Restaurants lose waiting time to carrying: staff walk full trays out and empty hands back. They need a three-tray restaurant delivery robot. Staff load it in the kitchen and choose a table; it drives there by itself, waits while guests take their dishes, and returns. It works indoors among people, on tile and carpet. Spilt drinks must not reach its electronics, and the surfaces under the dishes must be food-safe, non-slip and easy to wash. It must notice people, furniture and downward steps, and anyone standing beside it must be able to stop it by hand.

It charges by cable or at an existing dock, whose two horizontal contacts meet the robot's rear 78 and 104 mm above the floor and give 29.4 V at 4 A.

The maker assembles service robots by hand. It has no welders, and cannot pay for tooling that needs more than a few thousand pieces a year.

| Target | Value |
|---|---|
| Payload | 10 kg on each tray, 30 kg in all |
| Top speed | 1.2 m/s |
| Stop from top speed, level floor | within 0.6 m |
| Ramp, fully laden | 5° |
| Square floor sill, with a run-up | 6 mm |
| Turning round on the spot | in a 700 mm aisle |
| Height | at most 1,450 mm, so staff see over it |
| Empty mass | at most 50 kg |
| Floor of each tray | at least 320 × 420 mm, corners may be rounded |
| Free height above each tray | at least 180 mm |
| Supply | 24 V on board, 290 W rated |
| Work between charges | 6 h |
| Volume | 2,000 a year |
| Cost to build | US$1,400 |

The designer's answer:

**What a full robot asks of its wheels**

1. **Load case.** I plan for 43 kg empty, so 73 kg laden. Pulling away at 0.5 m/s² up 5°, with 2% rolling resistance, takes 73 × (0.855 + 0.195 + 0.5) = 113 N. On two 140 mm wheels that is 4 N m each. 1.2 m/s is 164 rpm.

2. **Two driven wheels on the middle line.** The robot then turns about its own centre. The farthest point is the upper trays' front corner at 310 mm, so it sweeps a 621 mm circle. With the driven axle 180 mm further back, the same corner would sweep about 940 mm and block the aisle.

3. **Direct-drive hub motors.** A bought 24 V, 100 W outer-rotor motor gives 4.5 N m rated and 12 N m peak against the 4 N m needed. It needs no reducer, and fits inside the wheel. Two 6003 bearings carry each hub; a standing wheel load of about 110 N is small for them. A lip seal and an O-ring keep floor water out.

**Keeping grip when the load nearly doubles**

4. **Rockers instead of springs.** Four castors and two wheels on a rigid plate would leave a driven wheel hanging over a hollow. Sprung wheels carry a fixed load: 131 N, right for the empty robot, grips with 79 N at a friction of 0.6, and the laden start on the ramp needs 113 N. So on each side a rocker links the driven wheel to the front castor, and the load is shared in proportion.

5. **Where the rocker pivots.** The shaft lies 86 mm ahead of the axle. The trailing front castors touch the floor 157 mm ahead of the axle, the rear ones 190 mm behind it. With the weight over the axle, the shaft takes 716 × 190/276 = 493 N and the wheels 493 × 71/157 = 223 N. That grips with 134 N. The shaft is 135 mm high, so at a given shaft load each newton of thrust adds 135/157 = 0.86 N to the wheels; on a ramp, the weight that moves to the rear castors takes part of this back. A pivot nearer the axle would grip better, but the rear castors would lift sooner in a stop.

6. **The rocker.** It is 5 mm S355. Its yoke reaches over the tyre, so the wheel's plane falls between two plain bushes on one 16 mm stainless shaft. Rubber buffers limit travel to −4° and +6°. A hydraulic damper on a 126 mm arm slows pitching; its relief at 80 N limits the moment to 10 N m, so a castor can still climb a sill.

**Carrying trays without a welded frame**

7. **Chassis.** A 5 mm steel floor plate and a 4 mm aluminium upper plate are joined by two bent side frames and four posts. Spring pins locate the frames, screws hold them. The side frames carry the shaft and the uprights, so tray loads bypass the plastic shells.

8. **Two uprights instead of a rear mast.** On a mast, three 10 kg loads 250 mm out would put 74 N m into its foot. Side uprights take each tray at both edges, and leave front and rear open to guests. Above the lowest tray they step out by 15 mm, so the upper trays can be 410 mm wide.

9. **One die for both uprights.** The cost aim decides this. The casting is symmetrical front to rear, so turning it round makes the other side. Among the moulded and cast parts, only the side covers come in left and right. An extrusion could not follow the steps.

10. **Trays.** These are 3 mm 5052 with bent rails, on a cross member and two brackets. Each bracket hangs on two pegs before its screws go in. Ribbed food-grade silicone mats lift out for washing.

**Seeing, stopping and staying dry**

11. **Scanner height.** The lidar looks out through a slot 140 to 165 mm above the floor and sees just over a half circle. A depth camera in the nose looks ahead for what stands above that plane. Two range sensors look 16° down and meet the floor 0.61 m ahead of the front castors. Cliff sensors 40 mm ahead of where the trailing castors touch the floor are the second line: from 0.3 m/s the robot stops in 30 mm. It also backs onto the dock, where a castor would be the first to find a step. So two more cliff sensors stand 45 mm behind where the rear castors touch the floor, and it backs at 0.3 m/s at most.

12. **Stop.** The button stands on the arch at about 1.1 m. One channel drops the drives' relay; the other tells both drivers to brake, then shorts the motor phases without software. If supply fails, normally closed relays join the phases through resistors.

13. **Spills.** A foam ring runs round under the deck. In front, the band's flange squeezes it from 3 to 2 mm; behind, its edge presses on the uprights and the rear panel. A splash wall stands between tyres and boards.

14. **Battery.** A 24 V, 15 Ah pack lies low between the wheels and comes out downward on a hatch.

15. **Cables.** Head power and Ethernet climb in the left upright to a plug at the neck; both stop channels climb in the right one. Motor leads pass through hollow axles, with a slack loop for the rockers.

**How 2,000 a year are made**

- Chassis plates, frames, rockers, brackets, trays, arch beam and head spine: laser-cut, most of them bent. Press tools would not pay. S355 bends have an 8 mm inside radius at 5 mm thickness and 6 mm at 4 mm.
- Shells, deck, covers and bezel: moulded ABS; head housing: PC-ABS. They need draft and even walls of about 2.5 to 3.5 mm.
- Uprights, hubs and hub covers: die-cast A380. Bearing seats are turned afterwards.
- Mats, port flap, bottom strip: pressed rubber; tyres vulcanised onto the hubs; oval plugs: moulded TPE.
- Axles, shaft and docking sleeves: turned. Carriers: milled. Posts, clamps and damper feet: sawn bar.
- Window and button plate: cut acrylic. Docking strips: cut brass. Gasket and pads: die-cut foam.
- Circuit boards: etched FR4.
- Bought: motors, encoders, bearings, castors, dampers, bushes, battery, sensors, computers, display, speakers, fan, switches, connectors.

**Order of assembly**

1. Build the wheel motors and rockers; join the rockers, shaft and side frames.
2. Fit rear castors, power board, motor drivers and buffers to the floor plate; add the running gear, splash wall and posts.
3. Insert wheels and battery from below, and plug them while the top is open.
4. Add the bottom strip, lidar tray and upper plate; lower the plugged lidar into its well; fit the camera and the range sensors.
5. Pin and bolt the uprights; add the control board, computer, arch, head and side covers.
6. Close the rear panel, then slide on skirt and band from the front and press down the deck. For service these come off with the uprights in place.
7. Hang the trays and lay the mats.

**Check against the brief**

| Target | Verdict |
|---|---|
| 10 kg a tray, 30 kg | Drive torque hangs on the ramp, below; full-load structure to be tested |
| 1.2 m/s | Met: 100 W at 4.5 N m is 212 rpm, against the 164 rpm needed |
| Stop in 0.6 m | 1.2²/(2 × 1.5) = 0.48 m, which leaves 0.12 m, or 0.1 s, for reaction; reaction and grip to be tested |
| 5° ramp | 4 N m of 4.5 N m rated; at 50 kg empty (50 + 30) × 1.55 × 0.07/2 = 4.3 N m; torque and grip to be tested, also on carpet, where the 2% may not hold |
| 6 mm sill | To be tested |
| 700 mm aisle | Met, 621 mm circle; the longer nose and the contact edge must keep it under 700 mm |
| Height | Met, 1,300 mm of the 1,450 allowed |
| Mass | 43 kg estimated, without brakes, ballast, longer nose and contact edge; to be weighed with them |
| Tray floor | Met, 365 × 475 mm on the smallest, against 320 × 420 |
| Free height | Met, 205 mm under the brackets, where 180 is asked |
| 24 V, 290 W | Motors 254 W, electronics about 30 W, speakers up to 6 W: 290 W before converter losses and the power to hold the brakes off. The drivers must cap the motors' current to make room for these; the cap is to be worked out, and both to be tested |
| 6 h | 360 Wh allows 60 W on average; to be tested |
| Driving to a table and back | Touch screen, lidar and computer are drawn; the software isn't, and must be tested on the whole round |
| Dock contacts | Heights met, 78 and 104 mm; whether the contact edge clears the dock is to be tested. 29.4 V suits the pack's seven cells in series at 4.2 V each, and the socket for the cable is rated 7 A against 4 A |
| People, furniture, steps | Not met: obstacles sensed ahead, and to the sides only at the lidar's height; steps ahead and behind, but not beside; nothing looks aft for people or furniture, though it backs onto the dock. Sensors must also watch for people and furniture beside and behind it, and for steps beside it; to be tested |
| Spills | To be tested |
| Food surface | Food-grade ribbed silicone, removable; the supplier's food-contact declaration is still to be obtained; grip to be tested |
| Hand stop | Provided, but awkward from in front; reach to be tested |
| Tooling and labour | No welds, no metal press tools; whether 2,000 robots a year pay for the injection and rubber moulds and three casting dies isn't shown, and needs quotes |
| US$1,400 | Not costed; one upright die and bent sheet serve it, but a priced parts list with labour and moulds must come before release |

**Trade-offs, and what must change**

- The forward pivot costs grip: a square sill needs a run-up.
- Down a 5° ramp the stop grows to an estimated 0.85 m, so ramps are driven slowly.
- There is no parking brake. Switched off on a ramp, the robot creeps, so it is parked on the level. After a stop on a ramp it creeps too: each drive wheel needs a spring-applied brake that holds (50 + 30) × 0.855 × 0.07/2 = 2.4 N m, at some cost in running time. The hub is full, so it must go on the rocker, where its space is still to be checked.
- With all 30 kg in the trays' front halves, it pitches about 2° in a hard stop. The tail ballast named below must be sized to keep the rear castors down then too; that sum is still to be done.
- Empty, it tips at an estimated 40 N of push at the arch from behind. A child can push that hard, so a longer nose that carries front castors and cliff sensors further forward, together with ballast low in the tail, must make it steadier within the mass target and without loss of grip.
- The stop button stands behind the head, so a guest in front must reach round it. A second button must face the front, in series on both channels. Its place is still to be worked out: beside the head, the arch beam's tabs leave its contacts no room.
- The bottom strip has no contact switch, and lies 1 mm behind the skirt. It must become a contact edge that stands out past the skirt all round and trips both stop channels, or the robot pushes on against a foot it missed.

I have yet to put these five changes, the missing side and aft sensors included, into the model that follows, and I won't release it until all five are in.

design.py (build123d, millimetres) builds the pieces and their assembly, and ends with product, the parts list, where each made piece names the folder of its shop programs. Its other words: bodies: what moves as one, the first standing still; joins: how the copies of a body hold; joints: a tree, each at 0 in the pose drawn; holds_by: the pair that keeps a setting, or hand, or load; stops: copies that meet at the end of a range; loops: pins that close a linkage; rolls: how it runs on the floor; cables: drawn only; order: each copy with the way it comes from, and how far; show: about six seconds of the product at work; along: threaded on before the wire is fixed; limbs: a latch, tab or flap that bends as part of its piece; carries: the load of its use; yearly: how many are made in a year; spec: the ratings, loads, sizes and flows of such a product; drives: what moves each axis; tools: tool points with their payload. Part 1 of 4:

FILE: design.py
"""Three-tray restaurant delivery robot. It drives toward -y; +x is its left side."""

import math
from functools import cache

from build123d import *


# Base shells. "out" is measured outward from the deck's edge.
WALL, SHELL_WALL = 3, 3.5
SEAM = 0.4
DECK_Z = 241
HALF_W, NOSE_Y, TAIL_Y = 217, -248, 247
NOSE_R, FRONT_R, REAR_R = 900, 105, 85
SKIRT_Z, SKIRT_OUT, SKIRT_TAPER, BAND_TAPER = 39, 14, 2, 1.5
CLEARANCE = 18
SLOT_Z, SLOT_TOP, SLOT_END = 138, 165, -122
CREASE_LOW = [(-159, 89, 32), (-113, 195, 20), (-46, 196, 16), (8, 127, 22)]  # y, z, radius: foot of the skirt's chamfer
CREASE_HIGH = [(-167, 111, 22), (-133, 216, 32), (-38, 217, 8), (26, 146, 16)]  # its head
LAND = 2  # of the lower shell above the chamfer
SHELL_SCREW = (-110, 151)
SHELL_TAB_X, SHELL_RIB = 215, (6.4, 1.3)  # the screw's tab, which the skirt's rear passes as it is drawn off; pitch and tip of the ribs that bear on it
SKIRT_SCREW, SKIRT_BOSS = (208, 150), (8, 15)  # driven from below
SKIRT_END = 6  # past the start of the rear corner, so that the skirt draws off forward
REAR_SEAM, SEAM_RAKE = 45, 1.5  # angle round the rear corner
BAND_OPENING = (190, -212, 45)  # in the band's flange: half width, front, radius
HOOKS_X, HOOKS_Y, HOOK_DROP = (65, 137), (-158, -58), 6  # the deck snaps under the flange at its front and sides
HOOK, HOOK_BARB, HOOK_PLAY = (12, 1.7), 0.8, 0.2  # width and root: 1.7% of strain
BAND_SCREWS = [(s * x, y) for s in (1, -1) for x, y in ((105, -225), (200, -85))]
DECK_SCREWS = [(0, -5), (85, 215), (-85, 215)]
DECK_RIBS_X, DECK_RIBS_Y, RIB_H, RIB_T = (-150, -50, 50, 150), (-180, -100, -20, 60, 140, 200), 6, 1.8
TOE = (22, 9)
CAMERA_AT, CAMERA_TILT = (0, -236, 226), 25  # the window
LENS_AT, LENS_TILT = (0, -230.7, 224), 8  # the camera close behind it sees from 24.5 degrees down to 40.5 up: the floor from 0.5 m on
POCKET = [(39, -12.5, 4), (57, 27, 0)]  # half of the camera pocket's back
POCKET_FLARE, BEZEL_WALL = 33, 2.5
WINDOW, WINDOW_RIM = (64, 19, 8), (2, 0.6)  # the rim's width and height
PANE, PANE_SEAT = (74, 23, 4, 1), 1.2  # in a rebate, this far behind the pocket's floor
PORT, PORT_Z, PORT_DEPTH, PORT_PITCH = (104, 44), 200, 20, 52  # service pocket
FLAP_T, FLAP_HINGE = 2.5, PORT_Z + 27
FLAP_STUDS = [(-20, PORT_Z + 32.5, 4, 5.8), (20, PORT_Z + 32.5, 4, 5.8), (0, PORT_Z - 27.5, 3, 4.2)]  # x, z, stem, barb: two anchors, one catch
DOCK, DOCK_Z, DOCK_STUDS = (90, 12, 3), (78, 104), 60
DOCK_SLEEVE, TERMINAL_T = (4.3, 7, 10, 1.5), 0.8  # bore, body, flange and its thickness
GASKET_T, GASKET_GAP, GASKET_W, GASKET_LIP = 3, 2, 9, 1.4  # closed-cell foam, free and squeezed
PANEL_SCREW_Z = (58, 142)
VENT, VENT_X = (4, 34), range(72, 124, 10)

# Uprights and arch, in a frame that leans back: x across, v aft, w up the upright.
LEAN_Y, LEAN_ANGLE = -14, 6.3
UP_HALF = 48
UP_IN, UP_OUT, UP_STEP = 196, 218, 15
UP_FOOT, COVER_TOP = 168, 1051
UP_TOP = 1005  # a seam parts the uprights from the arch, so that one die casts both
STEPS_IN, STEPS_OUT, STEP_R = (379, 406, 903, 932), (373, 400, 909, 938), 18
UP_WEB = 3.5
HOLE_V = 23
UP_SEAM, UP_SEAM_V, UP_SEAM_FROM = (1, 0.5), 39, 255  # a fine seam borders the inner face above the deck: width and depth
FOOT_BOLTS = [(v, w) for v in (-30, 30) for w in (183, 223)]
CABLE_W, CABLE_HOLE = 203, 20
COVER_SCREWS = [(v, w) for v in (-HOLE_V, HOLE_V) for w in (369, 427, 464, 852, 881)] + [(0, 833), (0, 954)]
COVER_DATUM, COVER_SLOT = 464, (3.8, 6.2)  # one pair of screws places the cover; the others let it grow and shrink by 1.3
TOP_SEAM = 1  # and so does its seam to the arch cover
DOWEL_V, PEG_DROP, PEG_OUT = 32, 4, 4  # spring pins set the upright on its frame, and the trays hang on them
TOE_HOLE = (207, 263, 5)  # x, w, diameter: in both edges of the upright
BEAM_SCREWS = [(v, w) for v in (-HOLE_V, HOLE_V) for w in (954, 974)]
OVAL, OVAL_W = (26, 8), (464, 573, 641, 709, 818)
UP_RIBS = (270, 335, 500, 605, 675, 745)
SHOULDER = [(UP_OUT, 1041, 28), (125, 1104, 36)]
CROWN = (20, 1115, 100)
LID_T, STOP_V, STOP_RIB_X = 2.4, 22, 18  # the stop button stands on the crown, behind the head, and is struck downward
UNDERSIDE = [(UP_IN - 0.8, 1025, 14), (140, 1037, 60)]
KEEL_FRONT, KEEL_REAR = [(112, 1036, 30), (62, 1011, 50)], [(100, 1036, 30), (38, 1024, 50)]  # the underside hangs lower beneath the head
KEEL_SPLIT = (126, -5)  # x, v: behind this the underside is the white cover's
CHIN_X, CHIN_RIM, CHIN_V, CHIN_W = 119, 96, -75, (1014, 1106)
ARCH_DRAFT, HEAD_NOTCH = 0.75, -25.5
BEAM_T, BEAM_R, BEAM_HALF, BEAM_W, BEAM_FOOT, BEAM_CORNER = 4, 6, 28, 1043, 944, 13
ARCH_FRONT_SCREW, ARCH_REAR_SCREW = (145, 1062), (105, 1062)

# Head: x across, y up the screen, z out of it.
HEAD_AT, HEAD_TILT, HEAD_FLARE = (0, 22, 1168), 13.7, 10
HEAD_W, HEAD_H, HEAD_R = 180, 272, 38
FRAME_D, HEAD_D, HEAD_WALL, HEAD_RIM, HEAD_DRAFT = 57, 70, 2.5, 1.6, 0.6
HEAD_LIP = (1.3, 2)  # rebate between frame and back
GLASS_T = 2
LCD, LCD_Y, ACTIVE = (143, 228, 5), -9, (135, 217)
BUTTON_Y, BUTTON_Z, BUTTON_PLATE = (61, 16), -31, (70, 25, 1)
SLIT, SLIT_AT = (1.6, 12), (-73, -26)  # for the microphone
HEAD_SCREWS, HEAD_JOINT, HEAD_PILOT = [(x, y) for x in (-79, 79) for y in (-88, 88)], -28, 11
NECK_SCREWS, NECK_HOLE = [(x, y) for x in (-40, 40) for y in (-91, -63)], (25, -77)
NECK_PLUG_L = 34.5  # GX16, from the panel
SPINE, SPINE_Y, SPINE_SCREWS = (94, 228, 4), 13, [(-38, 118), (38, 118)]
SCREEN_BOARD, SCREEN_BOARD_Y, SCREEN_BOARD_Z = (110, 72), -5, -58

# Trays: half width, front, rear, side rail from and to, rear rail's height, cheek from and to.
TRAY = (205, -268, 246, -198, 177, 14.5, -32, 152)
LOW_TRAY = (189, -241, 246, -171, 177, 15, -50, 160)
TRAY_Z = (303, 545, 790)
TRAY_R, RAIL_H = 68, 20
TRAY_T, CRADLE_T = 3, 2
MAT_T, MAT_RIM, MAT_SKIRT, MAT_NOSE = 3, 9, 3, 0.5
PATCH, PATCH_PITCH, PATCH_RIB = 72, 10, (7, 1.5, 0.6)
BRACKET_L, BRACKET_W, BRACKET_H, BRACKET_SCREW = 88, 56, 28, 18
STUD_IN, STUD_PITCH, STUD_L, STUD_SLOT = 22, 27, 15, (6, 4.8)

# Chassis
PLATE_T, UPPER_T = 5, 4  # one diameter of thread for M5 and M4
PLATE_R = 8  # inside the bends of S355
FLOOR_TOP, FLOOR_OUT = 36, 3.8
UPPER_TOP = SLOT_TOP + UPPER_T
CASTOR_X, CASTOR_Y, CASTOR_WELL = 135, 168, 112  # the rear castors
FRONT_CASTOR, FRONT_WELL, FRONT_WELL_Y = (88, -179), (110, 128), -177  # these swing with the rockers
CASTOR_D, CASTOR_W, CASTOR_H, CASTOR_TRAIL, CASTOR_PLATE, CASTOR_HOLES = 60, 20, 73, 22, 62, 48
BRIDGE_W, BRIDGE_CHANNEL, BRIDGE_TIP, BRIDGE_BOLTS = 80, 71, 215, (80, 50)
WING_TOP = CASTOR_H + PLATE_T
SHORT_POST_X, SPACER_H = 181, 60
FRAME_LEGS, FRAME_LEG_W, FRAME_FOOT, FRAME_FOOT_X = (-104, 94), 30, 35, (160, 175)
FRAME_TAB_X, FRAME_TAB_W = 173, 22
SPRING_PIN_D, SPRING_PIN_L, SPRING_PIN_WALL, SPRING_PIN_CHAMFER, SPRING_PIN_SLOT = 3, 10, 0.6, 0.6, 0.36  # ISO 8752
PIN_FIT, PIN_ASIDE = 3.2, 10  # the spring pins locate the bridge, the frames and the upper plate
POST, POST_THREAD, POSTS = 12, 12, [(95, -104), (-95, -104), (66, 228), (-66, 228)]
FOOT_LUG = (184, 150)
BATTERY, BATTERY_Y, STRAP_Y, STRAP_W, STRAP_X, STRAP_T = (136, 200, 86), 5, 62, 24, 84, 1.5
PAD_T, PAD_GAP = 6, 4  # foam, free and squeezed
HATCH, HATCH_T, HATCH_BOLTS = (194, 164), 4, (172, 64)  # the battery comes out downward on this hatch
BATTERY_PLUG = (30, 20)
WHEEL_WELL, AXLE_WELL, AXLE_WELL_X = (54, 144), (52, 52), 130  # and each hub motor through these
SPLASH_Y, SPLASH_T, SPLASH_FOOT = 114, 1.5, 11.5
SPLASH_STEPS = [(200, SLOT_TOP - 2), (118, 123), (56, 90)]  # half width and height: behind the tyres, under the motor leads, in the middle
SPLASH_FEET, SPLASH_SCREW_X = [(0, 160), (188, 24), (-188, 24)], (-188, -60, 60, 188)
CLIFF_AT, CLIFF, CLIFF_HOLES, CLIFF_WINDOW = (163, -197), (16, 14, 12), 26, 12
CLIFF_REAR = (100, 235)  # 45 behind the rear castors' footing, for backing at 0.3 m/s; turned round, so that the lead leaves forward
# Two range sensors look down through the scanning slot, and meet the floor 0.61 m before the front castors. The stop from 1.2 m/s takes 0.48 m.
# Where one loses the floor, the robot slows to 0.3 m/s; from that it stops in 30 mm, within the cliff sensors' lead of 40.
RANGE_AT, RANGE_TILT, RANGE_SENSOR, RANGE_HOLES, RANGE_FOOT = (168, -138, 181), 16, (26, 16, 12), 33, (50, -135)
RANGE_NOTCH = (24, -155)  # width and end, in the upper plate
LIDAR_Y, LIDAR, LIDAR_HEAD, LIDAR_EARS, LIDAR_WELL = -178, (60, 36), (52, 23), 36, 84
LIDAR_EAR_ANGLE, LIDAR_NOTCH = 30, (30, 48)  # width and reach: the lidar passes tray and upper plate with its plugs on
LIDAR_SOCKET, LIDAR_PLUG = (7, 31, -18), (10, 9, 22)  # each of two; the angled plug's diameter, neck and leg
DEPTH_CAMERA, CAMERA_BASE, CAMERA_HOLES, CAMERA_FOOT = (72, 17, 20), 40, 45, (102, -185)
SPEAKER_AT, SPEAKER_HOLES = [(125, -170), (-125, -170)], 33
COMPUTER, COMPUTER_Y = (146, 102), 108
FAN, FAN_T, FAN_HOLES = 60, 15, 50
BOARD_T, BOARD_EDGE = 1.6, 4
POWER_BOARD, DRIVER_BOARD, CONTROL_BOARD = (116, 76), (114, 76), (96, 64)
DRIVER_X, CONTROL_Y = 143, -94
STANDOFF = 14
XH_POLES, VH_POLES = range(2, 9), (2, 3)
PLUGS = {"XT60": (15.8, 8.2, 24), "XT30": (10.4, 5.4, 18), "Phase": (23, 9, 22), **{f"XH{n}": (2.4 + 2.5 * n, 5.8, 10) for n in XH_POLES},
         **{f"VH{n}": (3.96 * n, 8.5, 16.5) for n in VH_POLES}}  # mated
PLUG_PINS = {"XT60": (4.5, 7.2, 0, 2, 1), "XT30": (2.7, 5, 0, 2, 1), "Phase": (1.78, 7.49, 3.18, 3, 2),
             **{f"XH{n}": (1 if n == 2 else 0.95, 2.5, 0, n, 1) for n in XH_POLES},
             **{f"VH{n}": (1.7, 3.96, 0, n, 1) for n in VH_POLES}}  # drill, pitches and counts of AMASS XT, Molex Sabre, JST XH and VH
# On each board, only sockets that carry the same pins take the same plug.
POWER_PLUGS = {"J1": ("XT60", 30, -31), "J2": ("XH3", -20, 32), "J3": ("XT30", 25, 32), "J4": ("XT30", 41, 32), "J5": ("XH4", 12, -32),
               "J6": ("VH2", 9, 32), "J7": ("VH3", -6, 32),
               "J8": ("XH2", -21, -32), "J9": ("XH2", -32, -32), "J10": ("XH2", -43, -32), "J11": ("XH7", -6, -32)}
DRIVER_PLUGS = {"J1": ("XT30", -48, -4), "J2": ("Phase", -11, -30), "J3": ("XH8", 5, 32), "J4": ("XH6", -27, 32), "J5": ("XH3", 24, 32)}
CONTROL_PLUGS = {"J1": ("XH7", 26.5, 26), "J2": ("XH6", 5, 26), "J3": ("XH6", -30, 26), "J4": ("XH4", -12.5, 26), "J5": ("XH2", 27, -26),
                 "J6": ("XH2", -27, -26), "J7": ("XH3", 14.5, -26), "J8": ("XH3", -14.5, -26), "J9": ("XH5", 26, -16), "J10": ("XH8", -28.5, -16)}
HARNESS_HOLES, HARNESS_D = [(100, 108), (-100, 108), (0, 178), (-60, -45), (60, -45)], 26
MOTOR_TIE, TIE_SPAN, HEAD_TIE_X, TIE = (86.5, 124), 8.2, 170, (2.5, 1)  # cable ties take the pull off the plugs
CLIFF_LEAD, POST_TIE_Z = 2.5, 60
CLINCH_HOLE = 4.2  # for standoffs and nuts M3

# Drive wheel, along its own z, which points outboard from the tyre's middle
WHEEL_D, WHEEL_W, TRACK = 140, 42, 330
HUB_D, HUB_BORE, HUB_SCREWS, HUB_THREAD = 120, 108, 114, 8
BEARING, BEARING_SEAT = (17, 35, 10), 34.98  # 6003; the outer rings turn, so their seats are N7
BEARING_Z = (10, -22)
SEAL = (17, 30, 7)
AXLE_END, AXLE_FLATS, AXLE_BORE, STATOR_SEAT, AXLE_COLLAR = -58, 14, 9, 20, 21.6
AXLE_SEAT, POTTING_L = 16.98, 12  # g6: the inboard inner ring is bonded, the outboard one slides
WAVE_WASHER = (17.2, 24, 0.25, 1)  # bore, outside, sheet, working height; 1.72 high when free
ENCODER_RING = (44, 50, 3)
MOTOR_LEADS = [(-1.6, 5), (2.6, 2.8)]  # place in the bore and diameter: phases, sensors
STATOR_D, STACK, STATOR_TEETH, MAGNETS, STATOR_PRESS = 95, 18, 27, 30, 0.03
HALL_R, HALL_SENSOR, HALL_ANGLES = 46.5, (1.5, 4, 3), (140, 180, 220)  # in every third slot's mouth: 40 x 15 pole pairs = 600, or 240 electrical degrees
READ_R, READ_HEAD, READ_ANGLE = 27.4, (3.8, 14), 25

# Suspension. On each side a rocker links the drive wheel to the front castor, so that the wheels carry
# a third of the weight at any load. Its pivot stands high, so that the wheel's thrust lifts the castor at a sill, and so far forward
# that the rear castors stay down in a stop at 1.5 m/s2 with 30 kg centred up to 100 ahead of the axle. Beyond that, a damper holds each rocker.
PIVOT_Y, PIVOT_Z = -86, 135
ROCK = (-4, 6)  # degrees: castor up, castor down
ROCKER_X, YOKE_Y, YOKE_W, YOKE_TOP, ROCKER_PLAY = 128, -74, 36, 160, 0.2
ROCKER_TAIL, TAIL_Z, DROPOUT = (39, 63), 71, 18
DAMPER_TOP, DAMPER_LOW = (56, 135), (102, 46)  # eyes, on an arm of 126: 130 N m s a side, relieved at 10 N m so that a castor still climbs a sill
DAMPER, DAMPER_EYE = (15, 6, 90, 25), (6.1, 10, 19.8, 14, 8)  # tube, rod, closed length, stroke; the bush's bore, outside and length, the ring's size
DAMPER_PIN = (6, 20, 5, 9.5)  # ISO 7379
DAMPER_FOOT, DAMPER_FOOT_HEEL, DAMPER_FOOT_SCREWS, DAMPER_FOOT_THREAD = (12, 34, 20), 7, (-10, -21), 10  # heel and screws from the pin
SHAFT_D, SHAFT_END, SHAFT_THREAD, SHAFT_SEAT = 16, (11.97, 4.5), 12, 12  # h9 bar; its ends lie in reamed holes of the frames
BUSH = (16, 18, 6, 24, 1)
COLLAR = (28, 12)  # DIN 705
BUFFER, BUFFERS_AT = (20, 25), [(18, -187), (108, 45)]
CARRIER, CARRIER_SCREW_Y, CARRIER_SCREW_Z, CARRIER_PIN_Z = (22, 68, 32), 26, 84, 71
CLAMP, CLAMP_SCREWS, CLAMP_GAP = (20, 42, 12), 29, 0.3  # 8 kN in each screw (8 N m) bends the clamp to 160 MPa, and the carrier to 65

LEAN = Location((0, LEAN_Y, 0), (-LEAN_ANGLE, 0, 0))
HEAD = Location(HEAD_AT, (90 - HEAD_TILT, 0, 0))
CAMERA = Location(CAMERA_AT, (90 - CAMERA_TILT, 0, 0))
LENS = Location(LENS_AT, (90 - LENS_TILT, 0, 0))
X, Y, Z = Vector(1, 0, 0), Vector(0, 1, 0), Vector(0, 0, 1)
UP = (Align.CENTER, Align.CENTER, Align.MIN)
DOWN = (Align.CENTER, Align.CENTER, Align.MAX)
CUT, COMMON = Mode.SUBTRACT, Mode.INTERSECT
FAR = 400


# ---------------------------------------------------------------- sketches and features


def tan(degrees):
    return math.tan(math.radians(degrees))


def polar(radius, degrees):
    return radius * math.cos(math.radians(degrees)), radius * math.sin(math.radians(degrees))


def grid(dx, dy, x=0, y=0):
    """The corners of a rectangle about x, y."""
    return [(x + i * dx / 2, y + j * dy / 2) for i in (-1, 1) for j in (-1, 1)]


def both(half):
    """Corners on the +x side, followed by their mirror images."""
    return [*half, *((-p[0], *p[1:]) for p in half[::-1] if p[0])]


def turn(before, corner, after):
    """The start, middle and end of the arc that rounds a corner (x, y, radius)."""
    p, radius = Vector(corner[:2]), corner[2] if len(corner) > 2 else 0
    if not radius:
        return [p]
    a, b = (Vector(before[:2]) - p).normalized(), (Vector(after[:2]) - p).normalized()
    half = math.acos(a.dot(b)) / 2
    return [p + a * (radius / math.tan(half)), p + (a + b).normalized() * (radius / math.sin(half) - radius), p + b * (radius / math.tan(half))]


def outline(corners, plane=Plane.XY):
    """A sketch through corners (x, y) or (x, y, radius), which faces along the plane's normal."""
    turns = [turn(corners[k - 1], p, corners[(k + 1) % len(corners)]) for k, p in enumerate(corners)]
    edges = []
    for here, following in zip(turns, turns[1:] + turns[:1]):
        if len(here) == 3:
            edges.append(Edge.make_three_point_arc(*here))
        if (following[0] - here[-1]).length > 1e-6:
            edges.append(Edge.make_line(here[-1], following[0]))
    face = Face(Wire(edges))
    return plane.location * (face if face.normal_at().Z > 0 else -face)


def oblong(width, height, radius, plane=Plane.XY, at=(0, 0)):
    x, y = at
    return outline([(x + i * width / 2, y + j * height / 2, radius) for i, j in ((1, -1), (1, 1), (-1, 1), (-1, -1))], plane)


def beside(path, by):
    """The path moved to its left, with its radii grown or shrunk to match."""
    out = []
    for k, p in enumerate(path):
        ways = [(Vector(b[:2]) - Vector(a[:2])).normalized() for a, b in zip(path[max(k - 1, 0):k + 1], path[max(k - 1, 0) + 1:k + 2])]
        a, b = ways[0], ways[-1]
        q = Vector(p[:2]) + Z.cross(a + b) * (by / (1 + a.dot(b)))
        radius = p[2] if len(p) > 2 else 0
        out.append((q.X, q.Y, radius and radius - by * math.copysign(1, a.cross(b).Z)))
    return out


def front(y):
    """The x-z plane at y; it faces forward."""
    return Plane.XZ.offset(-y)


def level(z):
    return Plane.XY.offset(z)


def across(corners):
    """A side view (y, z), drawn right through the robot."""
    return Solid.extrude(outline(corners, Plane.YZ.offset(-FAR)), X * 2 * FAR)


def pin(at, way, d, length, draft=0):
    """A round boss or hole, d across at its start, which widens by its draft."""
    plane = Plane(Vector(at), z_dir=way)
    return Solid.make_cone(d / 2, d / 2 + length * tan(draft), length, plane) if draft else Solid.make_cylinder(d / 2, length, plane)


def blade(plane, at, length, thickness, height, draft=1):
    """A rib that stands on the plane and tapers to its top."""
    less = height * tan(draft)
    corner = Plane(plane.from_local_coords((at[0] - length / 2, at[1] + thickness / 2, 0)), x_dir=plane.x_dir, z_dir=-plane.y_dir)
    return Solid.make_wedge(length, height, thickness, less, less, length - less, thickness - less, corner)


def holes(plane, places, d):
    """Holes through the sheet that lies on the plane."""
    add([pin(plane.from_local_coords((x, y, -1)), plane.z_dir, d, PLATE_T + 2) for x, y in places], mode=CUT)


def flange(sheet, t, at, heading, width, angle, length, radius=0, shape=None, inner=0):
    """Bends a flange up (or down) from the edge of a sheet, at that inner radius or at one thickness. Gives the plane on which the flange lies, x outward."""
    root = sheet.location * Location(at, (0, 0, heading))
    centre = (inner or t) + t if angle > 0 else -(inner or t)
    axis = Axis((root * Pos(0, 0, centre)).position, Plane(root).y_dir * (-1 if angle > 0 else 1))
    add(Solid.revolve(root * oblong(width, t, 0, Plane.YZ, (0, t / 2)), abs(angle), axis))
    plane = Plane(root * Pos(0, 0, centre) * Rot(0, -angle, 0) * Pos(0, 0, -centre))
    extrude(outline(shape or [(0, -width / 2), (length, -width / 2, radius), (length, width / 2, radius), (0, width / 2)], plane), t)
    return plane


def turned(profile, mode=Mode.ADD):
    """Revolves a half section (radius, z) about z."""
    revolve(outline(profile, Plane.XZ), Axis.Z, mode=mode)


def mirrored(part):
    with BuildPart() as other:
        add(part.mirror(Plane.YZ))
    return other.part


def leaning(v, w):
    """The y and z of a place on the uprights."""
    p = (LEAN * Pos(0, v, w)).position
    return p.Y, p.Z


def upright_y(v, z):
    """The y of the line v of the uprights, at height z."""
    return LEAN_Y + v / math.cos(math.radians(LEAN_ANGLE)) + z * tan(LEAN_ANGLE)


# ---------------------------------------------------------------- base shells

NOSE_TURN = math.degrees(math.asin((HALF_W - FRONT_R) / (NOSE_R - FRONT_R)))
SIDE_FROM = NOSE_Y + NOSE_R - polar(NOSE_R - FRONT_R, NOSE_TURN)[0]
SIDE_TO = TAIL_Y - REAR_R
NOSE_END = SIDE_FROM - FRONT_R * math.radians(90 - NOSE_TURN)
STATIONS = [NOSE_END - NOSE_R * math.radians(NOSE_TURN), NOSE_END, SIDE_FROM, SIDE_TO, SIDE_TO + REAR_R * math.pi / 2,
            SIDE_TO + REAR_R * math.pi / 2 + HALF_W - REAR_R]


def skirt_out(z):
    return SKIRT_OUT - (z - SKIRT_Z) * tan(SKIRT_TAPER)


def band_out(z):
    return (DECK_Z - z) * tan(BAND_TAPER)


def station(s, out, z):
    """A place on the left half of the base's plan. s runs along the deck's edge, and is y on the straight side."""
    if s <= NOSE_END:
        centre, radius, angle = (0, NOSE_Y + NOSE_R), NOSE_R, math.degrees((s - STATIONS[0]) / NOSE_R) - 90
    elif s <= SIDE_FROM:
        centre, radius, angle = (HALF_W - FRONT_R, SIDE_FROM), FRONT_R, math.degrees((s - SIDE_FROM) / FRONT_R)
    elif s <= SIDE_TO:
        centre, radius, angle = (0, s), HALF_W, 0
    elif s <= STATIONS[4]:
        centre, radius, angle = (HALF_W - REAR_R, SIDE_TO), REAR_R, math.degrees((s - SIDE_TO) / REAR_R)
    else:
        centre, radius, angle = (STATIONS[5] - s, 0), TAIL_Y, 90
    return Vector(*centre, z) + Vector(polar(radius + out, angle))


def curve(points):
    """A line, a level arc or a spline through the points."""
    a, m, b = points[0], points[len(points) // 2], points[-1]
    if (m - a).cross(b - a).length < 1e-6:
        return Edge.make_line(a, b)
    return Edge.make_three_point_arc(a, m, b) if len(points) == 3 else Edge.make_spline(points, parameters=list(range(len(points))))


def ring(spans):
    """The edges all round the base, from the spans of points on its left half."""
    flip = lambda points: [Vector(-p.X, p.Y, p.Z) for p in points[::-1]]
    middle = lambda left, right: [left[0], left[-1], right[-1]]
    return [curve(s) for s in (middle(flip(spans[0]), spans[0]), *spans[1:-1], middle(spans[-1], flip(spans[-1])), *map(flip, spans[-2:0:-1]))]


def plan(out, z):
    """The base's outline at height z."""
    return Face(Wire(ring([[station(s, out, z) for s in (a, (a + b) / 2, b)] for a, b in zip(STATIONS, STATIONS[1:])])))


def crease(corners):
    """The spans of (s, z) along a crease of the skirt."""
    run = lambda a, b, n: [(a[0] + (b[0] - a[0]) * k / (n - 1), a[1] + (b[1] - a[1]) * k / (n - 1)) for k in range(n)]
    path = [(NOSE_END, corners[0][1]), *corners, (SIDE_TO, corners[-1][1])]
    spans = [run((STATIONS[0], path[0][1]), path[0], 3)]
    for k in range(1, len(path) - 1):
        arc = Edge.make_three_point_arc(*turn(*path[k - 1:k + 2]))
        bend = [tuple(arc @ (i / 8))[:2] for i in range(9)]
        spans += [run(spans[-1][-1], bend[0], 3 if k == 1 else 9), bend]
    return spans + [run((a, path[-1][1]), (b, path[-1][1]), 3) for a, b in zip([spans[-1][-1][0], *STATIONS[3:]], STATIONS[3:])]


@cache
def base_body(inset, bottom, top):
    """The base's skin, or the room inset within it: skirt, chamfer and band, ruled between four rings."""
    rows = ((CREASE_LOW, skirt_out, bottom), (CREASE_LOW, skirt_out, None), (CREASE_HIGH, band_out, None), (CREASE_HIGH, band_out, top))
    rings = [ring([[station(s, out(height or z) - inset, height or z) for s, z in span] for span in crease(corners)]) for corners, out,
             height in rows]
    faces = [Face.make_surface_from_curves(a, b) for low, high in zip(rings, rings[1:]) for a, b in zip(low, high)]
    return Solid(Shell([*faces, Face(Wire(rings[0])), Face(Wire(rings[-1]))])).fix()


def shell_edge(gap):
    """Side view of the lower shell's upper edge, from the slot to the rear."""
    (y0, z0, _), (y1, z1, _) = CREASE_HIGH[:2]
    return beside([(y0 + (y1 - y0) * (SLOT_TOP - z0) / (z1 - z0), SLOT_TOP), *CREASE_HIGH[1:], (FAR, CREASE_HIGH[-1][1])], LAND + gap)


def lidar_slot():
    """Side view of the slot's end."""
    return [(SLOT_END, SLOT_Z, 5), (SLOT_END, SLOT_TOP - 4, 5)]


def below_edge():
    return across([(-FAR, 0), (-FAR, SLOT_Z), *lidar_slot(), *shell_edge(0), (FAR, 0)])


def rear_zone(gap):
    """The sector of the base that the rear panel takes."""
    dx, dy = polar(FAR / 2, REAR_SEAM)
    x, y = HALF_W - REAR_R, SIDE_TO + SKIRT_Z * tan(SEAM_RAKE) - gap
    return Solid.extrude(outline(both([(x, y), (x + dx, y + dy), (x + dx, FAR + 50)])), Vector(0, -FAR * tan(SEAM_RAKE), FAR))


def panel_wings(gap):
    """Under the white feet, the rear panel reaches forward to the skirt's ends."""
    y, top = SIDE_TO + SKIRT_END - gap, CREASE_HIGH[-1][1] + LAND + 5 * gap
    return across([(y + SKIRT_Z * tan(SEAM_RAKE), 0), (y - (top - SKIRT_Z) * tan(SEAM_RAKE), top - 0.7), (TAIL_Y - 15, top), (FAR, top), (FAR, 0)])


def skirt_frame(side, y, z):
    """On the skirt's side, z outward."""
    return Location(Plane((side * (HALF_W + skirt_out(z)), y, z), x_dir=Y, z_dir=(side, 0, tan(SKIRT_TAPER))))


SHELL_TAB = HALF_W + skirt_out(SHELL_SCREW[1]) - SHELL_TAB_X  # from the skirt's face
SKIRT_BOSS_TOP = WING_TOP + SKIRT_BOSS[1]
GUSSET = [(SKIRT_SCREW[0] + SKIRT_BOSS[0] / 2 + 0.6, SKIRT_BOSS_TOP), (SHELL_TAB_X + 0.7, CREASE_HIGH[-1][1] + LAND)]  # its free edge


def rib(y, tip, rows):
    """A rib inside the skirt, through rows (z, x of its free edge); it thickens upward."""
    half = lambda z: tip / 2 + (z - rows[0][0]) * tan(0.5)
    return Solid.make_loft([outline([(x, y - half(z)), (FAR, y - half(z)), (FAR, y + half(z)), (x, y + half(z))], level(z)).outer_wire()
                            for z, x in rows], True)


def shell_fixings():
    """Two ribs and a land at each side screw, and a boss on a gusset near each end.."""
    (y, z), (pitch, tip), (x, boss_y), top = SHELL_SCREW, SHELL_RIB, SKIRT_SCREW, CREASE_HIGH[1][1] + 2 * LAND
    face = [(z + dz, SHELL_TAB_X - dz * tan(SKIRT_TAPER)) for dz in (-8, 8)]
    with BuildPart() as fixings:
        add([rib(y + end * pitch / 2, tip, [*face, (top, face[1][1] - (top - face[1][0]) * tan(0.5))]) for end in (-1, 1)])
        add(rib(y, pitch, [(at, HALF_W + skirt_out(at) - SHELL_WALL - 0.4) for at in (face[0][0] + 2, top)]))
        add(rib(boss_y, 1.6, [(WING_TOP, x), (GUSSET[1][1], x)]))
        add(along_v([(x - 9, SKIRT_BOSS_TOP), *GUSSET, (x - 9, GUSSET[1][1])], 2 * 10).moved(Pos(0, boss_y)), mode=CUT)
        add(pin((x, boss_y, WING_TOP), Z, *SKIRT_BOSS, 1))
        add(pin((x, boss_y, WING_TOP), Z, 2.9, SKIRT_BOSS[1] - 2.5, -0.5), mode=CUT)
        add(base_body(SHELL_WALL / 2, SKIRT_Z, DECK_Z), mode=COMMON)
        mirror(about=Plane.YZ)
    return fixings.part


def make_lower_shell():
    with BuildPart() as shell:
        add(base_body(0, SKIRT_Z, DECK_Z))
        add(base_body(SHELL_WALL, SKIRT_Z - 5, DECK_Z + 5), mode=CUT)
        add(shell_fixings())
        add(below_edge(), mode=COMMON)
        add(panel_wings(SEAM), mode=CUT)
        add([pin((side * HALF_W, *SHELL_SCREW), X * side, 3.6, 20) for side in (1, -1)], mode=CUT)
    return shell.part


def pocket(inset):
    """The camera pocket in its own frame, with the bezel's wall (inset 0) or without."""
    back, depth = -BEZEL_WALL + inset, 30
    grown = lambda by: outline(beside(both(POCKET)[2:] + both(POCKET)[:2], -by))
    wall = (BEZEL_WALL - inset) / polar(1, POCKET_FLARE)[0]
    return Solid.make_loft([(Pos(0, 0, z) * grown(wall + z * tan(POCKET_FLARE))).outer_wire() for z in (back, depth)], True)


@cache
def band_body():
    with BuildPart() as body:
        extrude(plan(band_out(SLOT_TOP - 10), SLOT_TOP - 10), DECK_Z - SLOT_TOP + 10, dir=Z, taper=BAND_TAPER)
    return body.part


FLANGE_TOP = DECK_Z - WALL - GASKET_GAP  # the gasket lies on it
FLANGE_Z = FLANGE_TOP - WALL
CATCH_Z = FLANGE_Z - HOOK_DROP
HOOKS = [Location((side * x, BAND_OPENING[1], 0), -90) for side in (1, -1) for x in HOOKS_X]  # on the opening's edge, x outward
HOOKS += [Location((side * BAND_OPENING[0], y, 0), 90 - 90 * side) for side in (1, -1) for y in HOOKS_Y]


def band_room():
    half, y, radius = BAND_OPENING
    with BuildPart() as room:
        loft([plan(band_out(z) - WALL, z) for z in (SLOT_TOP - 15, FLANGE_Z)], ruled=True)
        extrude(outline(both([(half, y, radius), (half, SIDE_TO)]), level(FLANGE_Z)), WALL)
        add([pin((x, y, UPPER_TOP + SPACER_H), Z, 13, FLANGE_Z - UPPER_TOP - SPACER_H, 2) for x, y in BAND_SCREWS], mode=CUT)
    return room.part


def below_band():
    """What lies under the band's lower edge, and behind its ends."""
    edge = shell_edge(SEAM)
    start, end = edge[0], edge[2][1]
    return across([(-FAR, 0), (-FAR, SLOT_TOP), (start[0], SLOT_TOP), edge[1], (upright_y(-UP_HALF - SEAM, end), end),
                   (upright_y(-UP_HALF - SEAM, 300), 300), (FAR, 300), (FAR, 0)])


def make_upper_band():
    with BuildPart() as band:
        add(band_body())
        chamfer(band.edges().group_by(Axis.Z)[-1], 0.8)
        add(band_room(), mode=CUT)
        loft([plan(SEAM - WALL + more, z) for z, more in ((FLANGE_TOP, -0.05), (DECK_Z + 1, 0.05))], mode=CUT)  # seat of the deck
        under = Plane((0, 0, FLANGE_Z), x_dir=X, z_dir=-Z)
        add([at * blade(under, (1, 0), 2, HOOK[0] + 4, HOOK_DROP) for at in HOOKS])  # catches
        seat = UPPER_TOP + SPACER_H
        add([pin((x, y, seat + 2.5), Z, 8.6, 8, 2) for x, y in BAND_SCREWS], mode=CUT)
        add([pin((x, y, seat), Z, 4.5, 2.5) for x, y in BAND_SCREWS], mode=CUT)
        add(below_band(), mode=CUT)
        add(CAMERA * pocket(0), mode=CUT)  # the flange runs on behind the bezel, and roofs the camera
    return band.part


def make_camera_bezel():
    (width, height, radius), (rim, proud) = WINDOW, WINDOW_RIM
    grown = lambda by, z: oblong(width + 2 * by, height + 2 * by, radius + by, level(z))
    with BuildPart() as bezel:
        add(pocket(0))
        add(CAMERA.inverse() * band_body(), mode=COMMON)
        add(pocket(BEZEL_WALL), mode=CUT)
        loft([grown(rim, 0), grown(rim - proud, proud)])
        loft([grown(0, 0), grown(proud, proud)], mode=CUT)
        extrude(oblong(*WINDOW), -BEZEL_WALL, mode=CUT)
        extrude(oblong(PANE[0] + 0.6, PANE[1] + 0.6, PANE[2] + 0.3, level(-PANE_SEAT)), -BEZEL_WALL, mode=CUT)
    return bezel.part


def make_camera_window():
    with BuildPart() as window:
        extrude(oblong(*PANE[:3]), PANE[3])
    return window.part


def deck_toes(inset):
    """The ramps that lead up to the uprights, or the hollows under them."""
    length, height = TOE
    y = upright_y(-UP_HALF - SEAM, DECK_Z)
    x0, x1, radius = UP_IN - 4 + inset, UP_OUT - 4.5 - inset, 3.5 - inset
    with BuildPart() as toes:
        loft([outline([(x0 + k * 2, y - reach + inset, radius), (x1 - k, y - reach + inset, radius), (x1 - k, y - 0.4 - inset - k * 0.3),
                       (x0 + k * 2, y - 0.4 - inset - k * 0.3)], level(z))
              for k, reach, z in ((0, length, DECK_Z - WALL * bool(inset)), (1, 9, DECK_Z + height - inset))], ruled=True)
        mirror(about=Plane.YZ)
    return toes.part


def deck_wells():
    return [pin((x, y, UPPER_TOP + SPACER_H), Z, 13, DECK_Z - WALL - UPPER_TOP - SPACER_H, 2) for x, y in DECK_SCREWS]


def deck_notch(gap, z):
    """The bezel's section at height z."""
    return (CAMERA * pocket(-gap) & Face.make_rect(FAR, 2 * FAR, level(z))).face()


HOOK_REACH = HOOK_BARB + HOOK_PLAY
BARB_Z = CATCH_Z - HOOK_REACH * tan(30)


def deck_hook():
    """Its barb leads in at 20 degrees, and lets go at 60."""
    width, root = HOOK
    under, face, tip = DECK_Z - WALL, -HOOK_PLAY, BARB_Z - 0.5 - HOOK_REACH / tan(20)
    side = lambda z: width / 2 - (under - z) * tan(1)
    with BuildPart() as hook:
        extrude(outline([(face, under), (face, CATCH_Z + HOOK_PLAY * tan(30)), (HOOK_BARB, BARB_Z + HOOK_PLAY * tan(30)), (HOOK_BARB, BARB_Z - 0.5),
                         (face, tip), (face - root + 0.4, tip), (face - root, under)], front(width / 2)), width)
        add(across([(-side(under), under), (-side(tip), tip), (side(tip), tip), (side(under), under)]), mode=COMMON)
    return hook.part


def make_deck():
    under, seat = DECK_Z - WALL, UPPER_TOP + SPACER_H
    with BuildPart() as deck:
        extrude(plan(-WALL, under), WALL, dir=Z)
        y = upright_y(-UP_HALF - SEAM, DECK_Z) - 0.3
        with Locations([(side * (UP_IN - SEAM + 20), y + FAR / 2, DECK_Z) for side in (1, -1)]):
            Box(40, FAR, 10, mode=CUT)  # beside the uprights and the white feet
        add(Solid.extrude(deck_notch(SEAM, DECK_Z), -Z * 5), mode=CUT)
        add(deck_toes(0))
        add(deck_toes(2.5), mode=CUT)
        below = Plane((0, 0, under), x_dir=X, z_dir=-Z)
        add([blade(below, (0, -y), 2 * DECK_RIBS_X[-1] + 30, RIB_T, RIB_H) for y in DECK_RIBS_Y])
        add([blade(below.rotated((0, 0, 90)), (2, x), 416, RIB_T, RIB_H) for x in DECK_RIBS_X])
        add([at * deck_hook() for at in HOOKS])
        add(deck_wells())
        add([pin((x, y, seat + 2.5), Z, 8.6, 10, 2) for x, y in DECK_SCREWS], mode=CUT)
        add([pin((x, y, seat), Z, 4.5, 2.5) for x, y in DECK_SCREWS], mode=CUT)
    return deck.part


def gasket_outline(inset):
    """The gasket's outer edge (inset 0) or its inner one. It runs right round under the deck: the hooks squeeze it on the band's flange,
    and its lip presses on band, bezel, uprights, white feet and rear panel."""
    out = GASKET_LIP - SEAM - WALL  # a shorter lip toward band and rear panel
    back, mouth = sorted((Vector(v) for v in deck_notch(SEAM - GASKET_LIP, DECK_Z - WALL).vertices() if v.X > 0), key=lambda p: p.X)
    nose = lambda radius, degrees: (polar(radius, degrees)[1], NOSE_Y + NOSE_R - polar(radius, degrees)[0])
    edge_y = nose(NOSE_R + out, math.degrees(POCKET[1][0] / NOSE_R))[1]
    edge_x = back.X + (mouth.X - back.X) * (edge_y - back.Y) / (mouth.Y - back.Y)
    half = (NOSE_TURN - math.degrees(edge_x / NOSE_R)) / 2
    side, step = HALF_W + out, upright_y(-UP_HALF - SEAM, DECK_Z - WALL) + GASKET_LIP
    x, corner, radius = UP_IN - SEAM + GASKET_LIP, HALF_W - REAR_R, REAR_R + out
    angle = math.degrees(math.acos((x - corner) / radius))
    rear = [(x, SIDE_TO + polar(radius, angle)[1]), (corner + radius * tan(45 - angle / 2), SIDE_TO + radius, REAR_R - WALL)]
    edge = both([(back.X, back.Y, 2), (edge_x, edge_y), (*nose((NOSE_R + out) / polar(1, half)[0], NOSE_TURN - half), 0.8 * NOSE_R),
                 (side, SIDE_FROM - (FRONT_R + out) * tan(45 - NOSE_TURN / 2), FRONT_R + out), (side, step), (x, step),
                 *([(x, SIDE_TO + radius, 52 + inset)] if inset else rear)])
    return beside([edge[-1], *edge, edge[0]], inset)[1:-1]


def make_deck_gasket():
    with BuildPart() as gasket:
        extrude(outline(gasket_outline(0), level(DECK_Z - WALL)), -GASKET_T)
        extrude(outline(gasket_outline(GASKET_W), level(DECK_Z - WALL)), -GASKET_T, mode=CUT)
    return gasket.part


def rear_body(inset, past=0):
    low, high = CREASE_LOW[-1][1], CREASE_HIGH[-1][1]
    with BuildPart() as body:
        loft([plan(out(z) - inset, z) for out, z in ((skirt_out, SKIRT_Z - past), (skirt_out, low), (band_out, high), (band_out, DECK_Z + past))],
             ruled=True)
    return body.part


def rear_frame(x, z):
    """On the skirt's rear, z outward."""
    return Location(Plane((x, TAIL_Y + skirt_out(z), z), x_dir=X, z_dir=(0, 1, tan(SKIRT_TAPER))))


PORT_FLOOR = TAIL_Y - PORT_DEPTH
PANEL_SCREWS = [(x, y + POST / 2, z) for x, y in POSTS[2:] for z in PANEL_SCREW_Z]


def port(grown, start, end):
    """The service pocket's shape from y = start to end."""
    size = lambda y: (PORT[0] + 2 * (grown + (y - TAIL_Y) * tan(1.5)), PORT[1] + 2 * (grown + (y - TAIL_Y) * tan(1.5)))
    return Solid.make_loft([oblong(*size(y), size(y)[1] / 2 - 1, front(y), (0, PORT_Z)).outer_wire() for y in (start, end)], True)


def rear_bosses():
    """What stands inward from the rear panel."""
    with BuildPart() as bosses:
        add(port(2.5, PORT_FLOOR - 2.5, TAIL_Y + 5))
        add([pin(at, Y, 13, 32, 1) for at in PANEL_SCREWS])
        add(rear_body(WALL / 2), mode=COMMON)
    return bosses.part


def make_rear_panel():
    with BuildPart() as panel:
        add(rear_body(0))
        add(rear_zone(0) + panel_wings(0), mode=COMMON)
        add(rear_body(WALL, 5), mode=CUT)
        add(rear_bosses())
        add(port(0, PORT_FLOOR, TAIL_Y + 10), mode=CUT)
        add([pin((x, y + 2.5, z), Y, 8.6, 40, 1) for x, y, z in PANEL_SCREWS], mode=CUT)
        add([pin(at, Y, 4.5, 2.5) for at in PANEL_SCREWS], mode=CUT)
        add([pin((x, PORT_FLOOR, PORT_Z), -Y, d, 2.5) for x, d in ((-PORT_PITCH / 2, 23.2), (PORT_PITCH / 2, 16.2))], mode=CUT)  # main switch, GX16 socket
        add([pin((x, TAIL_Y, z), Y, DOCK_SLEEVE[1] + 0.4, 20) for x in (-DOCK_STUDS / 2, DOCK_STUDS / 2) for z in DOCK_Z], mode=CUT)
        add([pin((x, TAIL_Y - 4, z), Y, stem + 0.2, 10) for x, z, stem, _ in FLAP_STUDS], mode=CUT)
        extrude([oblong(*VENT, 1.9, front(TAIL_Y + 5), (side * x, PORT_Z)) for side in (1, -1) for x in VENT_X], 12, mode=CUT)
    return panel.part


def port_face(z):
    """On the rear panel's upper face, z outward."""
    return Plane((0, TAIL_Y + band_out(z), z), x_dir=-X, z_dir=(0, 1, tan(BAND_TAPER)))


def make_port_cover():
    """A flap on a thin hinge. Two barbed anchors keep it on the panel, and a barbed stud under its pull tab keeps it shut."""
    face, hinge = port_face(PORT_Z), port_face(FLAP_HINGE)
    with BuildPart() as cover:
        extrude(oblong(PORT[0] + 8, PORT[1] + 8, PORT[1] / 2 + 3, face), FLAP_T)
        extrude(oblong(56, 16, 3, hinge, (0, 3)), FLAP_T)
        extrude(oblong(60, 2, 0, hinge.offset(FLAP_T / 2)), FLAP_T, mode=CUT)
        add(pin(face.from_local_coords((0, -PORT[1] / 2 - 7, 0)), face.z_dir, 18, FLAP_T))  # pull tab
        add(port(0.5, TAIL_Y - 5, TAIL_Y + FLAP_T - 0.3))  # the rim seals in the pocket
        extrude(oblong(PORT[0] - 4, PORT[1] - 4, PORT[1] / 2 - 3, face), -10, mode=CUT)
        for x, z, stem, barb in FLAP_STUDS:
            y = TAIL_Y + band_out(z)
            add(pin((x, y + 1, z), -Y, stem, WALL + 1.1))
            add(pin((x, y - WALL - 0.1, z), -Y, barb, 3, -20))
    return cover.part


def make_docking_sleeve():
    """It passes the panel, so that the nut clamps terminal and strip through metal alone."""
    bore, body, rim, t = (DOCK_SLEEVE[0] / 2, DOCK_SLEEVE[1] / 2, DOCK_SLEEVE[2] / 2, DOCK_SLEEVE[3])
    with BuildPart() as sleeve:
        turned([(bore, 0), (body - 0.3, 0), (body, 0.3), (body, WALL), (rim, WALL), (rim, WALL + t), (bore, WALL + t)])
    return sleeve.part


def make_docking_strip():
    with BuildPart() as strip:
        with BuildSketch():
            SlotOverall(*DOCK[:2])
            with GridLocations(DOCK_STUDS, 0, 2, 1):
                Circle(2, mode=CUT)
        extrude(amount=DOCK[2])
    return strip.part


def strip_ring(*rows):
    with BuildPart() as body:
        loft([plan(out, z) for out, z in rows], ruled=True)
    return body.part

def make_bottom_strip():
    """A rubber bumper that hangs on the floor plate's edge; the shells stand on it."""
    inner = FLOOR_OUT + 0.2
    with BuildPart() as strip:
        add(strip_ring((7, CLEARANCE), (9.5, CLEARANCE + 3), (SKIRT_OUT - 1, SKIRT_Z)))
        add(strip_ring((SKIRT_OUT - SHELL_WALL - 0.3, SKIRT_Z), (SKIRT_OUT - SHELL_WALL - 1, SKIRT_Z + 4)))  # locates the shells
        add(strip_ring((inner + 2, SKIRT_Z), (inner + 2.5, SKIRT_Z + 4)), mode=CUT)
        add(strip_ring((inner + 0.4, CLEARANCE), (inner, FLOOR_TOP)), mode=CUT)
        extrude(plan(-3, FLOOR_TOP), SKIRT_Z - FLOOR_TOP, dir=Z, mode=CUT)
    return strip.part


# ---------------------------------------------------------------- uprights, arch and head


def stepped(x, steps, low, high):
    """A side of the upright, seen from the front, from w = low up to high."""
    return [(x, low), *((x + UP_STEP * out, w, STEP_R) for out, w in zip((0, 1, 1, 0), steps)), (x, high)]


def inner_x(w):
    return UP_IN + UP_STEP * (STEPS_IN[1] < w < STEPS_IN[2])


def inner_line(by):
    return beside(stepped(UP_IN, STEPS_IN, 0, 1100), -by)


def outer_line(by):
    return beside(stepped(UP_OUT, STEPS_OUT, 0, 1100), by)


def cover_line(by, past=0):
    """The side cover's face, which turns over the shoulder to its seam."""
    corner, slope = Vector(SHOULDER[0][:2]), (Vector(SHOULDER[1][:2]) - Vector(SHOULDER[0][:2])).normalized()
    end = corner + slope * ((COVER_TOP - corner.Y) / slope.Y + past)
    return beside([*stepped(UP_OUT, STEPS_OUT, 0, 0)[:-1], SHOULDER[0], (end.X, end.Y)], by)


def along_v(corners, half=FAR):
    """A front view (x, w), drawn through from front to rear."""
    return Solid.extrude(outline(corners, front(-half)), Y * 2 * half)


def upright_body(wall, web, draft, radius):
    """The upright (wall and web 0) or the channel in it, drafted toward its inner face."""
    rim = Plane((UP_OUT + UP_STEP, 0, (UP_TOP + UP_FOOT) / 2), x_dir=Y, z_dir=-X)
    with BuildPart() as body:
        add(blade(rim, (0, 0), 2 * (UP_HALF - wall), UP_TOP - UP_FOOT - 2 * wall, rim.origin.X - UP_IN + 2, draft))
        add(along_v([*inner_line(web), (FAR, 1100), (FAR, 0)]), mode=COMMON)
        floor = [e for f in body.faces() if f.normal_at().X < -0.5 for e in f.edges()]
        fillet([e for e in body.edges() if floor.count(e) == 1 or e not in floor and e.bounding_box().size.X > 10], radius)
    return body.part


def bracket_w(z):
    """How far up the upright the screws of the tray at height z are."""
    return (z - CRADLE_T - BRACKET_SCREW) / polar(1, LEAN_ANGLE)[0]


BRACKET_SCREWS = [(v, bracket_w(z)) for z in TRAY_Z for v in (-HOLE_V, HOLE_V)]
FOOT_DOWELS = [(v, CABLE_W) for v in (-DOWEL_V, DOWEL_V)]
TRAY_PEGS = [(v, bracket_w(z) - PEG_DROP) for z in TRAY_Z for v in (-DOWEL_V, DOWEL_V)]
UPRIGHT_HOLES = [(FOOT_BOLTS, 6, 9), (BRACKET_SCREWS, 5, 6), (BEAM_SCREWS, 4.5, 0), ([p for p in COVER_SCREWS if p[1] == COVER_DATUM], 3.9, 0),
                 (FOOT_DOWELS + TRAY_PEGS, SPRING_PIN_D, 0)]  # places, diameter, height of a tapped boss


def upright_rim(gap):
    """All that lies outboard of the channel's rim."""
    return along_v([(UP_OUT - 5 - gap, 0), (UP_OUT - 5 - gap, 226), (UP_OUT - WALL - gap, 232), *outer_line(WALL + gap)[1:], (FAR, 1100), (FAR, 0)])


def beam_gap(gap):
    """The arch beam passes through the channel's upper end."""
    return Solid.make_loft([oblong(2 * (BEAM_HALF + 7 + gap) + x / 10, 60, 0, Plane.YZ.offset(UP_IN + UP_WEB - gap + x),
                                   (0, UP_TOP + 20)).outer_wire() for x in (0, 20)], True)


def upright_casting():
    """A ribbed channel, open to the outside, in which the cables climb."""
    with BuildPart() as upright:
        add(upright_body(0, 0, 1, 2.5))
        add(upright_body(3, UP_WEB, 2.5, 1), mode=CUT)
        add(beam_gap(0), mode=CUT)
        add(upright_rim(0), mode=CUT)
        skin = inner_line(UP_SEAM[1])
        seam = along_v([(0, UP_SEAM_FROM), (skin[0][0], UP_SEAM_FROM), *skin[1:], (0, 1100)], UP_SEAM[0] / 2)
        add([Pos(0, end * UP_SEAM_V) * seam for end in (-1, 1)], mode=CUT)
        web = lambda w: Plane.YZ.offset(inner_x(w) + UP_WEB)
        add([blade(web(w), (0, w), 2 * UP_HALF - 5, *section) for w in UP_RIBS for section in ((3, 5, 4), (5, 1.2, 42))])  # ribs with a flared root
        for places, d, boss in UPRIGHT_HOLES[:2]:  # cored bosses
            add([pin((inner_x(w) + UP_WEB, v, w), X, 2 * d + 1, boss, -3) for v, w in places])
            add([pin((inner_x(w) + UP_WEB + boss, v, w), -X, 0.75 * d, boss + 1.5, -3) for v, w in places], mode=CUT)
        add(pin((UP_IN + UP_WEB, 0, CABLE_W), -X, CABLE_HOLE, UP_WEB, 4), mode=CUT)
        slots = [(OVAL, 0, w) for w in OVAL_W] + [(COVER_SLOT, v, w) for v, w in COVER_SCREWS if w != COVER_DATUM]
        add([Solid.make_loft([oblong(size[0] + more, size[1] + more, (min(size) + more) / 2 - 0.1, Plane.YZ.offset(inner_x(w) + x), (v, w)).outer_wire()
                              for x, more in ((0, 0.6 if size == OVAL else 0.3), (UP_WEB, 0))], True) for size, v, w in slots], mode=CUT)
    return upright.part


def make_upright():
    with BuildPart() as upright:
        add(upright_casting())
        add([pin((inner_x(w) - 1, v, w), X, d, 15) for places, d, _ in UPRIGHT_HOLES for v, w in places], mode=CUT)
        x, w, d = TOE_HOLE
        add([pin((x, end * UP_HALF, w), -Y * end, d, 6) for end in (-1, 1)], mode=CUT)
    return upright.part


def make_oval_plug():
    with BuildPart() as plug:
        loft([oblong(OVAL[0] + more, OVAL[1] + more, (OVAL[1] + more) / 2 - 0.1, level(z)) for z, more in ((0, 1), (-UP_WEB, 0.4))])
        extrude(oblong(OVAL[0] + 2, OVAL[1] + 2, OVAL[1] / 2 + 0.9, level(-UP_WEB)), -1)  # lip behind the web
    return plug.part


def cover_outline():
    """The side cover seen from the side: a strip with an L-shaped foot."""
    edge = shell_edge(SEAM)
    (y0, z0, _), (y1, z1, _) = edge[2:4]
    slope = (z1 - z0) / (y1 - y0)
    heel = (z0 + slope * (upright_y(-UP_HALF, 0) - y0)) / (1 - slope * tan(LEAN_ANGLE))
    top = DECK_Z - 0.4
    return [leaning(-UP_HALF, COVER_TOP + 5), (upright_y(-UP_HALF, heel), heel, 6), edge[3], (SIDE_TO, z1), (SIDE_TO, top),
            (upright_y(UP_HALF, top), top, 4), leaning(UP_HALF, COVER_TOP + 5)]


def foot_plan(inset):
    """The cover's foot, which wraps round the rear corner."""
    x, radius = HALF_W - REAR_R, UP_OUT - inset - HALF_W + REAR_R
    return Solid.extrude(outline([(x, 40), (x + radius, 40), (x + radius, SIDE_TO + radius, radius), (x, SIDE_TO + radius)], level(100)), Z * 200)


def foot_room(wall):
    """Inboard of the foot's wall, and under its flat top."""
    under = DECK_Z - wall
    with BuildPart() as room:
        add(foot_plan(wall))
        add(along_v([(100, 0), (100, 300), (UP_IN + WALL - wall, 300), (UP_IN + WALL - wall, under), (UP_OUT, under - 0.4), (UP_OUT, 0)]),
            mode=COMMON)
    return room.part


def make_left_cover():
    low, top = shell_edge(SEAM)[3][1], DECK_Z - 0.4
    with BuildPart() as corner:
        add(foot_plan(0))
        add(along_v([(180, low), (180, top + 0.7), (UP_OUT - WALL, top), (UP_OUT + 1, top), (UP_OUT + 1, low)]), mode=COMMON)
        add(foot_room(WALL), mode=CUT)
        add(across([(0, 0), (0, 300), (upright_y(UP_HALF + SEAM, 300), 300), (upright_y(UP_HALF + SEAM, 200), 200), (SIDE_TO, 200), (SIDE_TO, 0)]),
            mode=CUT)
        add(rear_zone(SEAM), mode=CUT)
    with BuildPart() as cover:
        add(LEAN * along_v([*cover_line(0), *cover_line(WALL)[::-1]]))
        add(across(cover_outline()), mode=COMMON)
        local = lambda e: (LEAN.inverse() * Pos(e.center())).position
        outside = [e for f in cover.faces() if f.normal_at().X > 0.5 for e in f.edges()]
        fillet([e for e in outside if outside.count(e) == 1 and local(e).Z < COVER_TOP - 0.1 and e.center().Y < SIDE_TO - 1
                and not abs(e.center().Z - top) < 0.01 and (e.center().Z > top + 4 or e.center().Y < 40)], 2)
        add(corner.part)
        for v, w in COVER_SCREWS:  # bosses
            seat = inner_x(w) + UP_WEB + BEAM_T * (w > BEAM_FOOT)
            length = inner_x(w) + UP_OUT - UP_IN - WALL - seat
            add(LEAN * pin((seat, v, w), X, 7, length + 1, 1))
            add(LEAN * pin((seat, v, w), X, 2.9, length, -0.5), mode=CUT)
        x, y = FOOT_LUG  # lug on the upper plate
        loft([oblong(26 - less, WALL - less / 2, 0, Plane.YZ.offset(at), (y, UPPER_TOP + WALL / 2 + less / 20))
              for at, less in ((x - 8, 1.4), (UP_OUT - 1, 0))], ruled=True)
        extrude(outline([(x - 9, y - 2.4), (x + 2.5, y - 2.2, 2.1), (x + 2.5, y + 2.2, 2.1), (x - 9, y + 2.4)], level(UPPER_TOP - 1)), 6, mode=CUT)
    return cover.part


def make_right_cover():
    return mirrored(make_left_cover())


def arch_top(by):
    """The arch's outer line from left to right, moved inward."""
    return beside(both([(UP_OUT, UP_TOP - 30), *SHOULDER, CROWN]), by)


def arch_under(by, keel=KEEL_FRONT):
    """The region above the arch's underside, which is moved up into the arch."""
    line = beside(both([(UNDERSIDE[0][0], UP_TOP - 30), *UNDERSIDE, *keel]), -by)
    return [*line, (-FAR, UP_TOP - 30), (-FAR, 1200), (FAR, 1200), (FAR, UP_TOP - 30)]


ARCH_BACK = UP_HALF - WALL - SEAM
KEEL_RISE = (ARCH_BACK - KEEL_SPLIT[1]) * tan(ARCH_DRAFT)


def arch_relief(inset):
    """All that lies behind the arch's face: a flat front from which the chin stands out."""
    low, high = CHIN_W
    rake = (-UP_HALF - CHIN_V) / (high - low)
    with BuildPart() as relief:
        extrude(outline(both([(CHIN_RIM - 10 - inset / 2, CHIN_V - 12 + inset), (CHIN_X - inset / 2, -UP_HALF + inset), (CHIN_X - inset / 2, 99)]),
                        level(900)), 400)
        add(across([(CHIN_V - 100 * rake + inset, low - 100), (-UP_HALF - 1 + inset, high), (-UP_HALF - 1 + inset, 1300), (99, 1300),
                    (99, low - 100)]), mode=COMMON)
        with Locations((0, -UP_HALF + inset, 1100)):
            Box(2 * FAR, 150, 400, align=(Align.CENTER, Align.MIN, Align.CENTER))
    return relief.part


def arch_hollow(inset, end):
    """The arch front's body (inset 0) or the room in it, back to v = end."""
    with BuildPart() as hollow:
        loft([outline(arch_under(inset + (ARCH_BACK - v) * tan(ARCH_DRAFT)), front(v)) for v in (CHIN_V - 5, end)], ruled=True)
        add(arch_relief(inset), mode=COMMON)
    return hollow.part
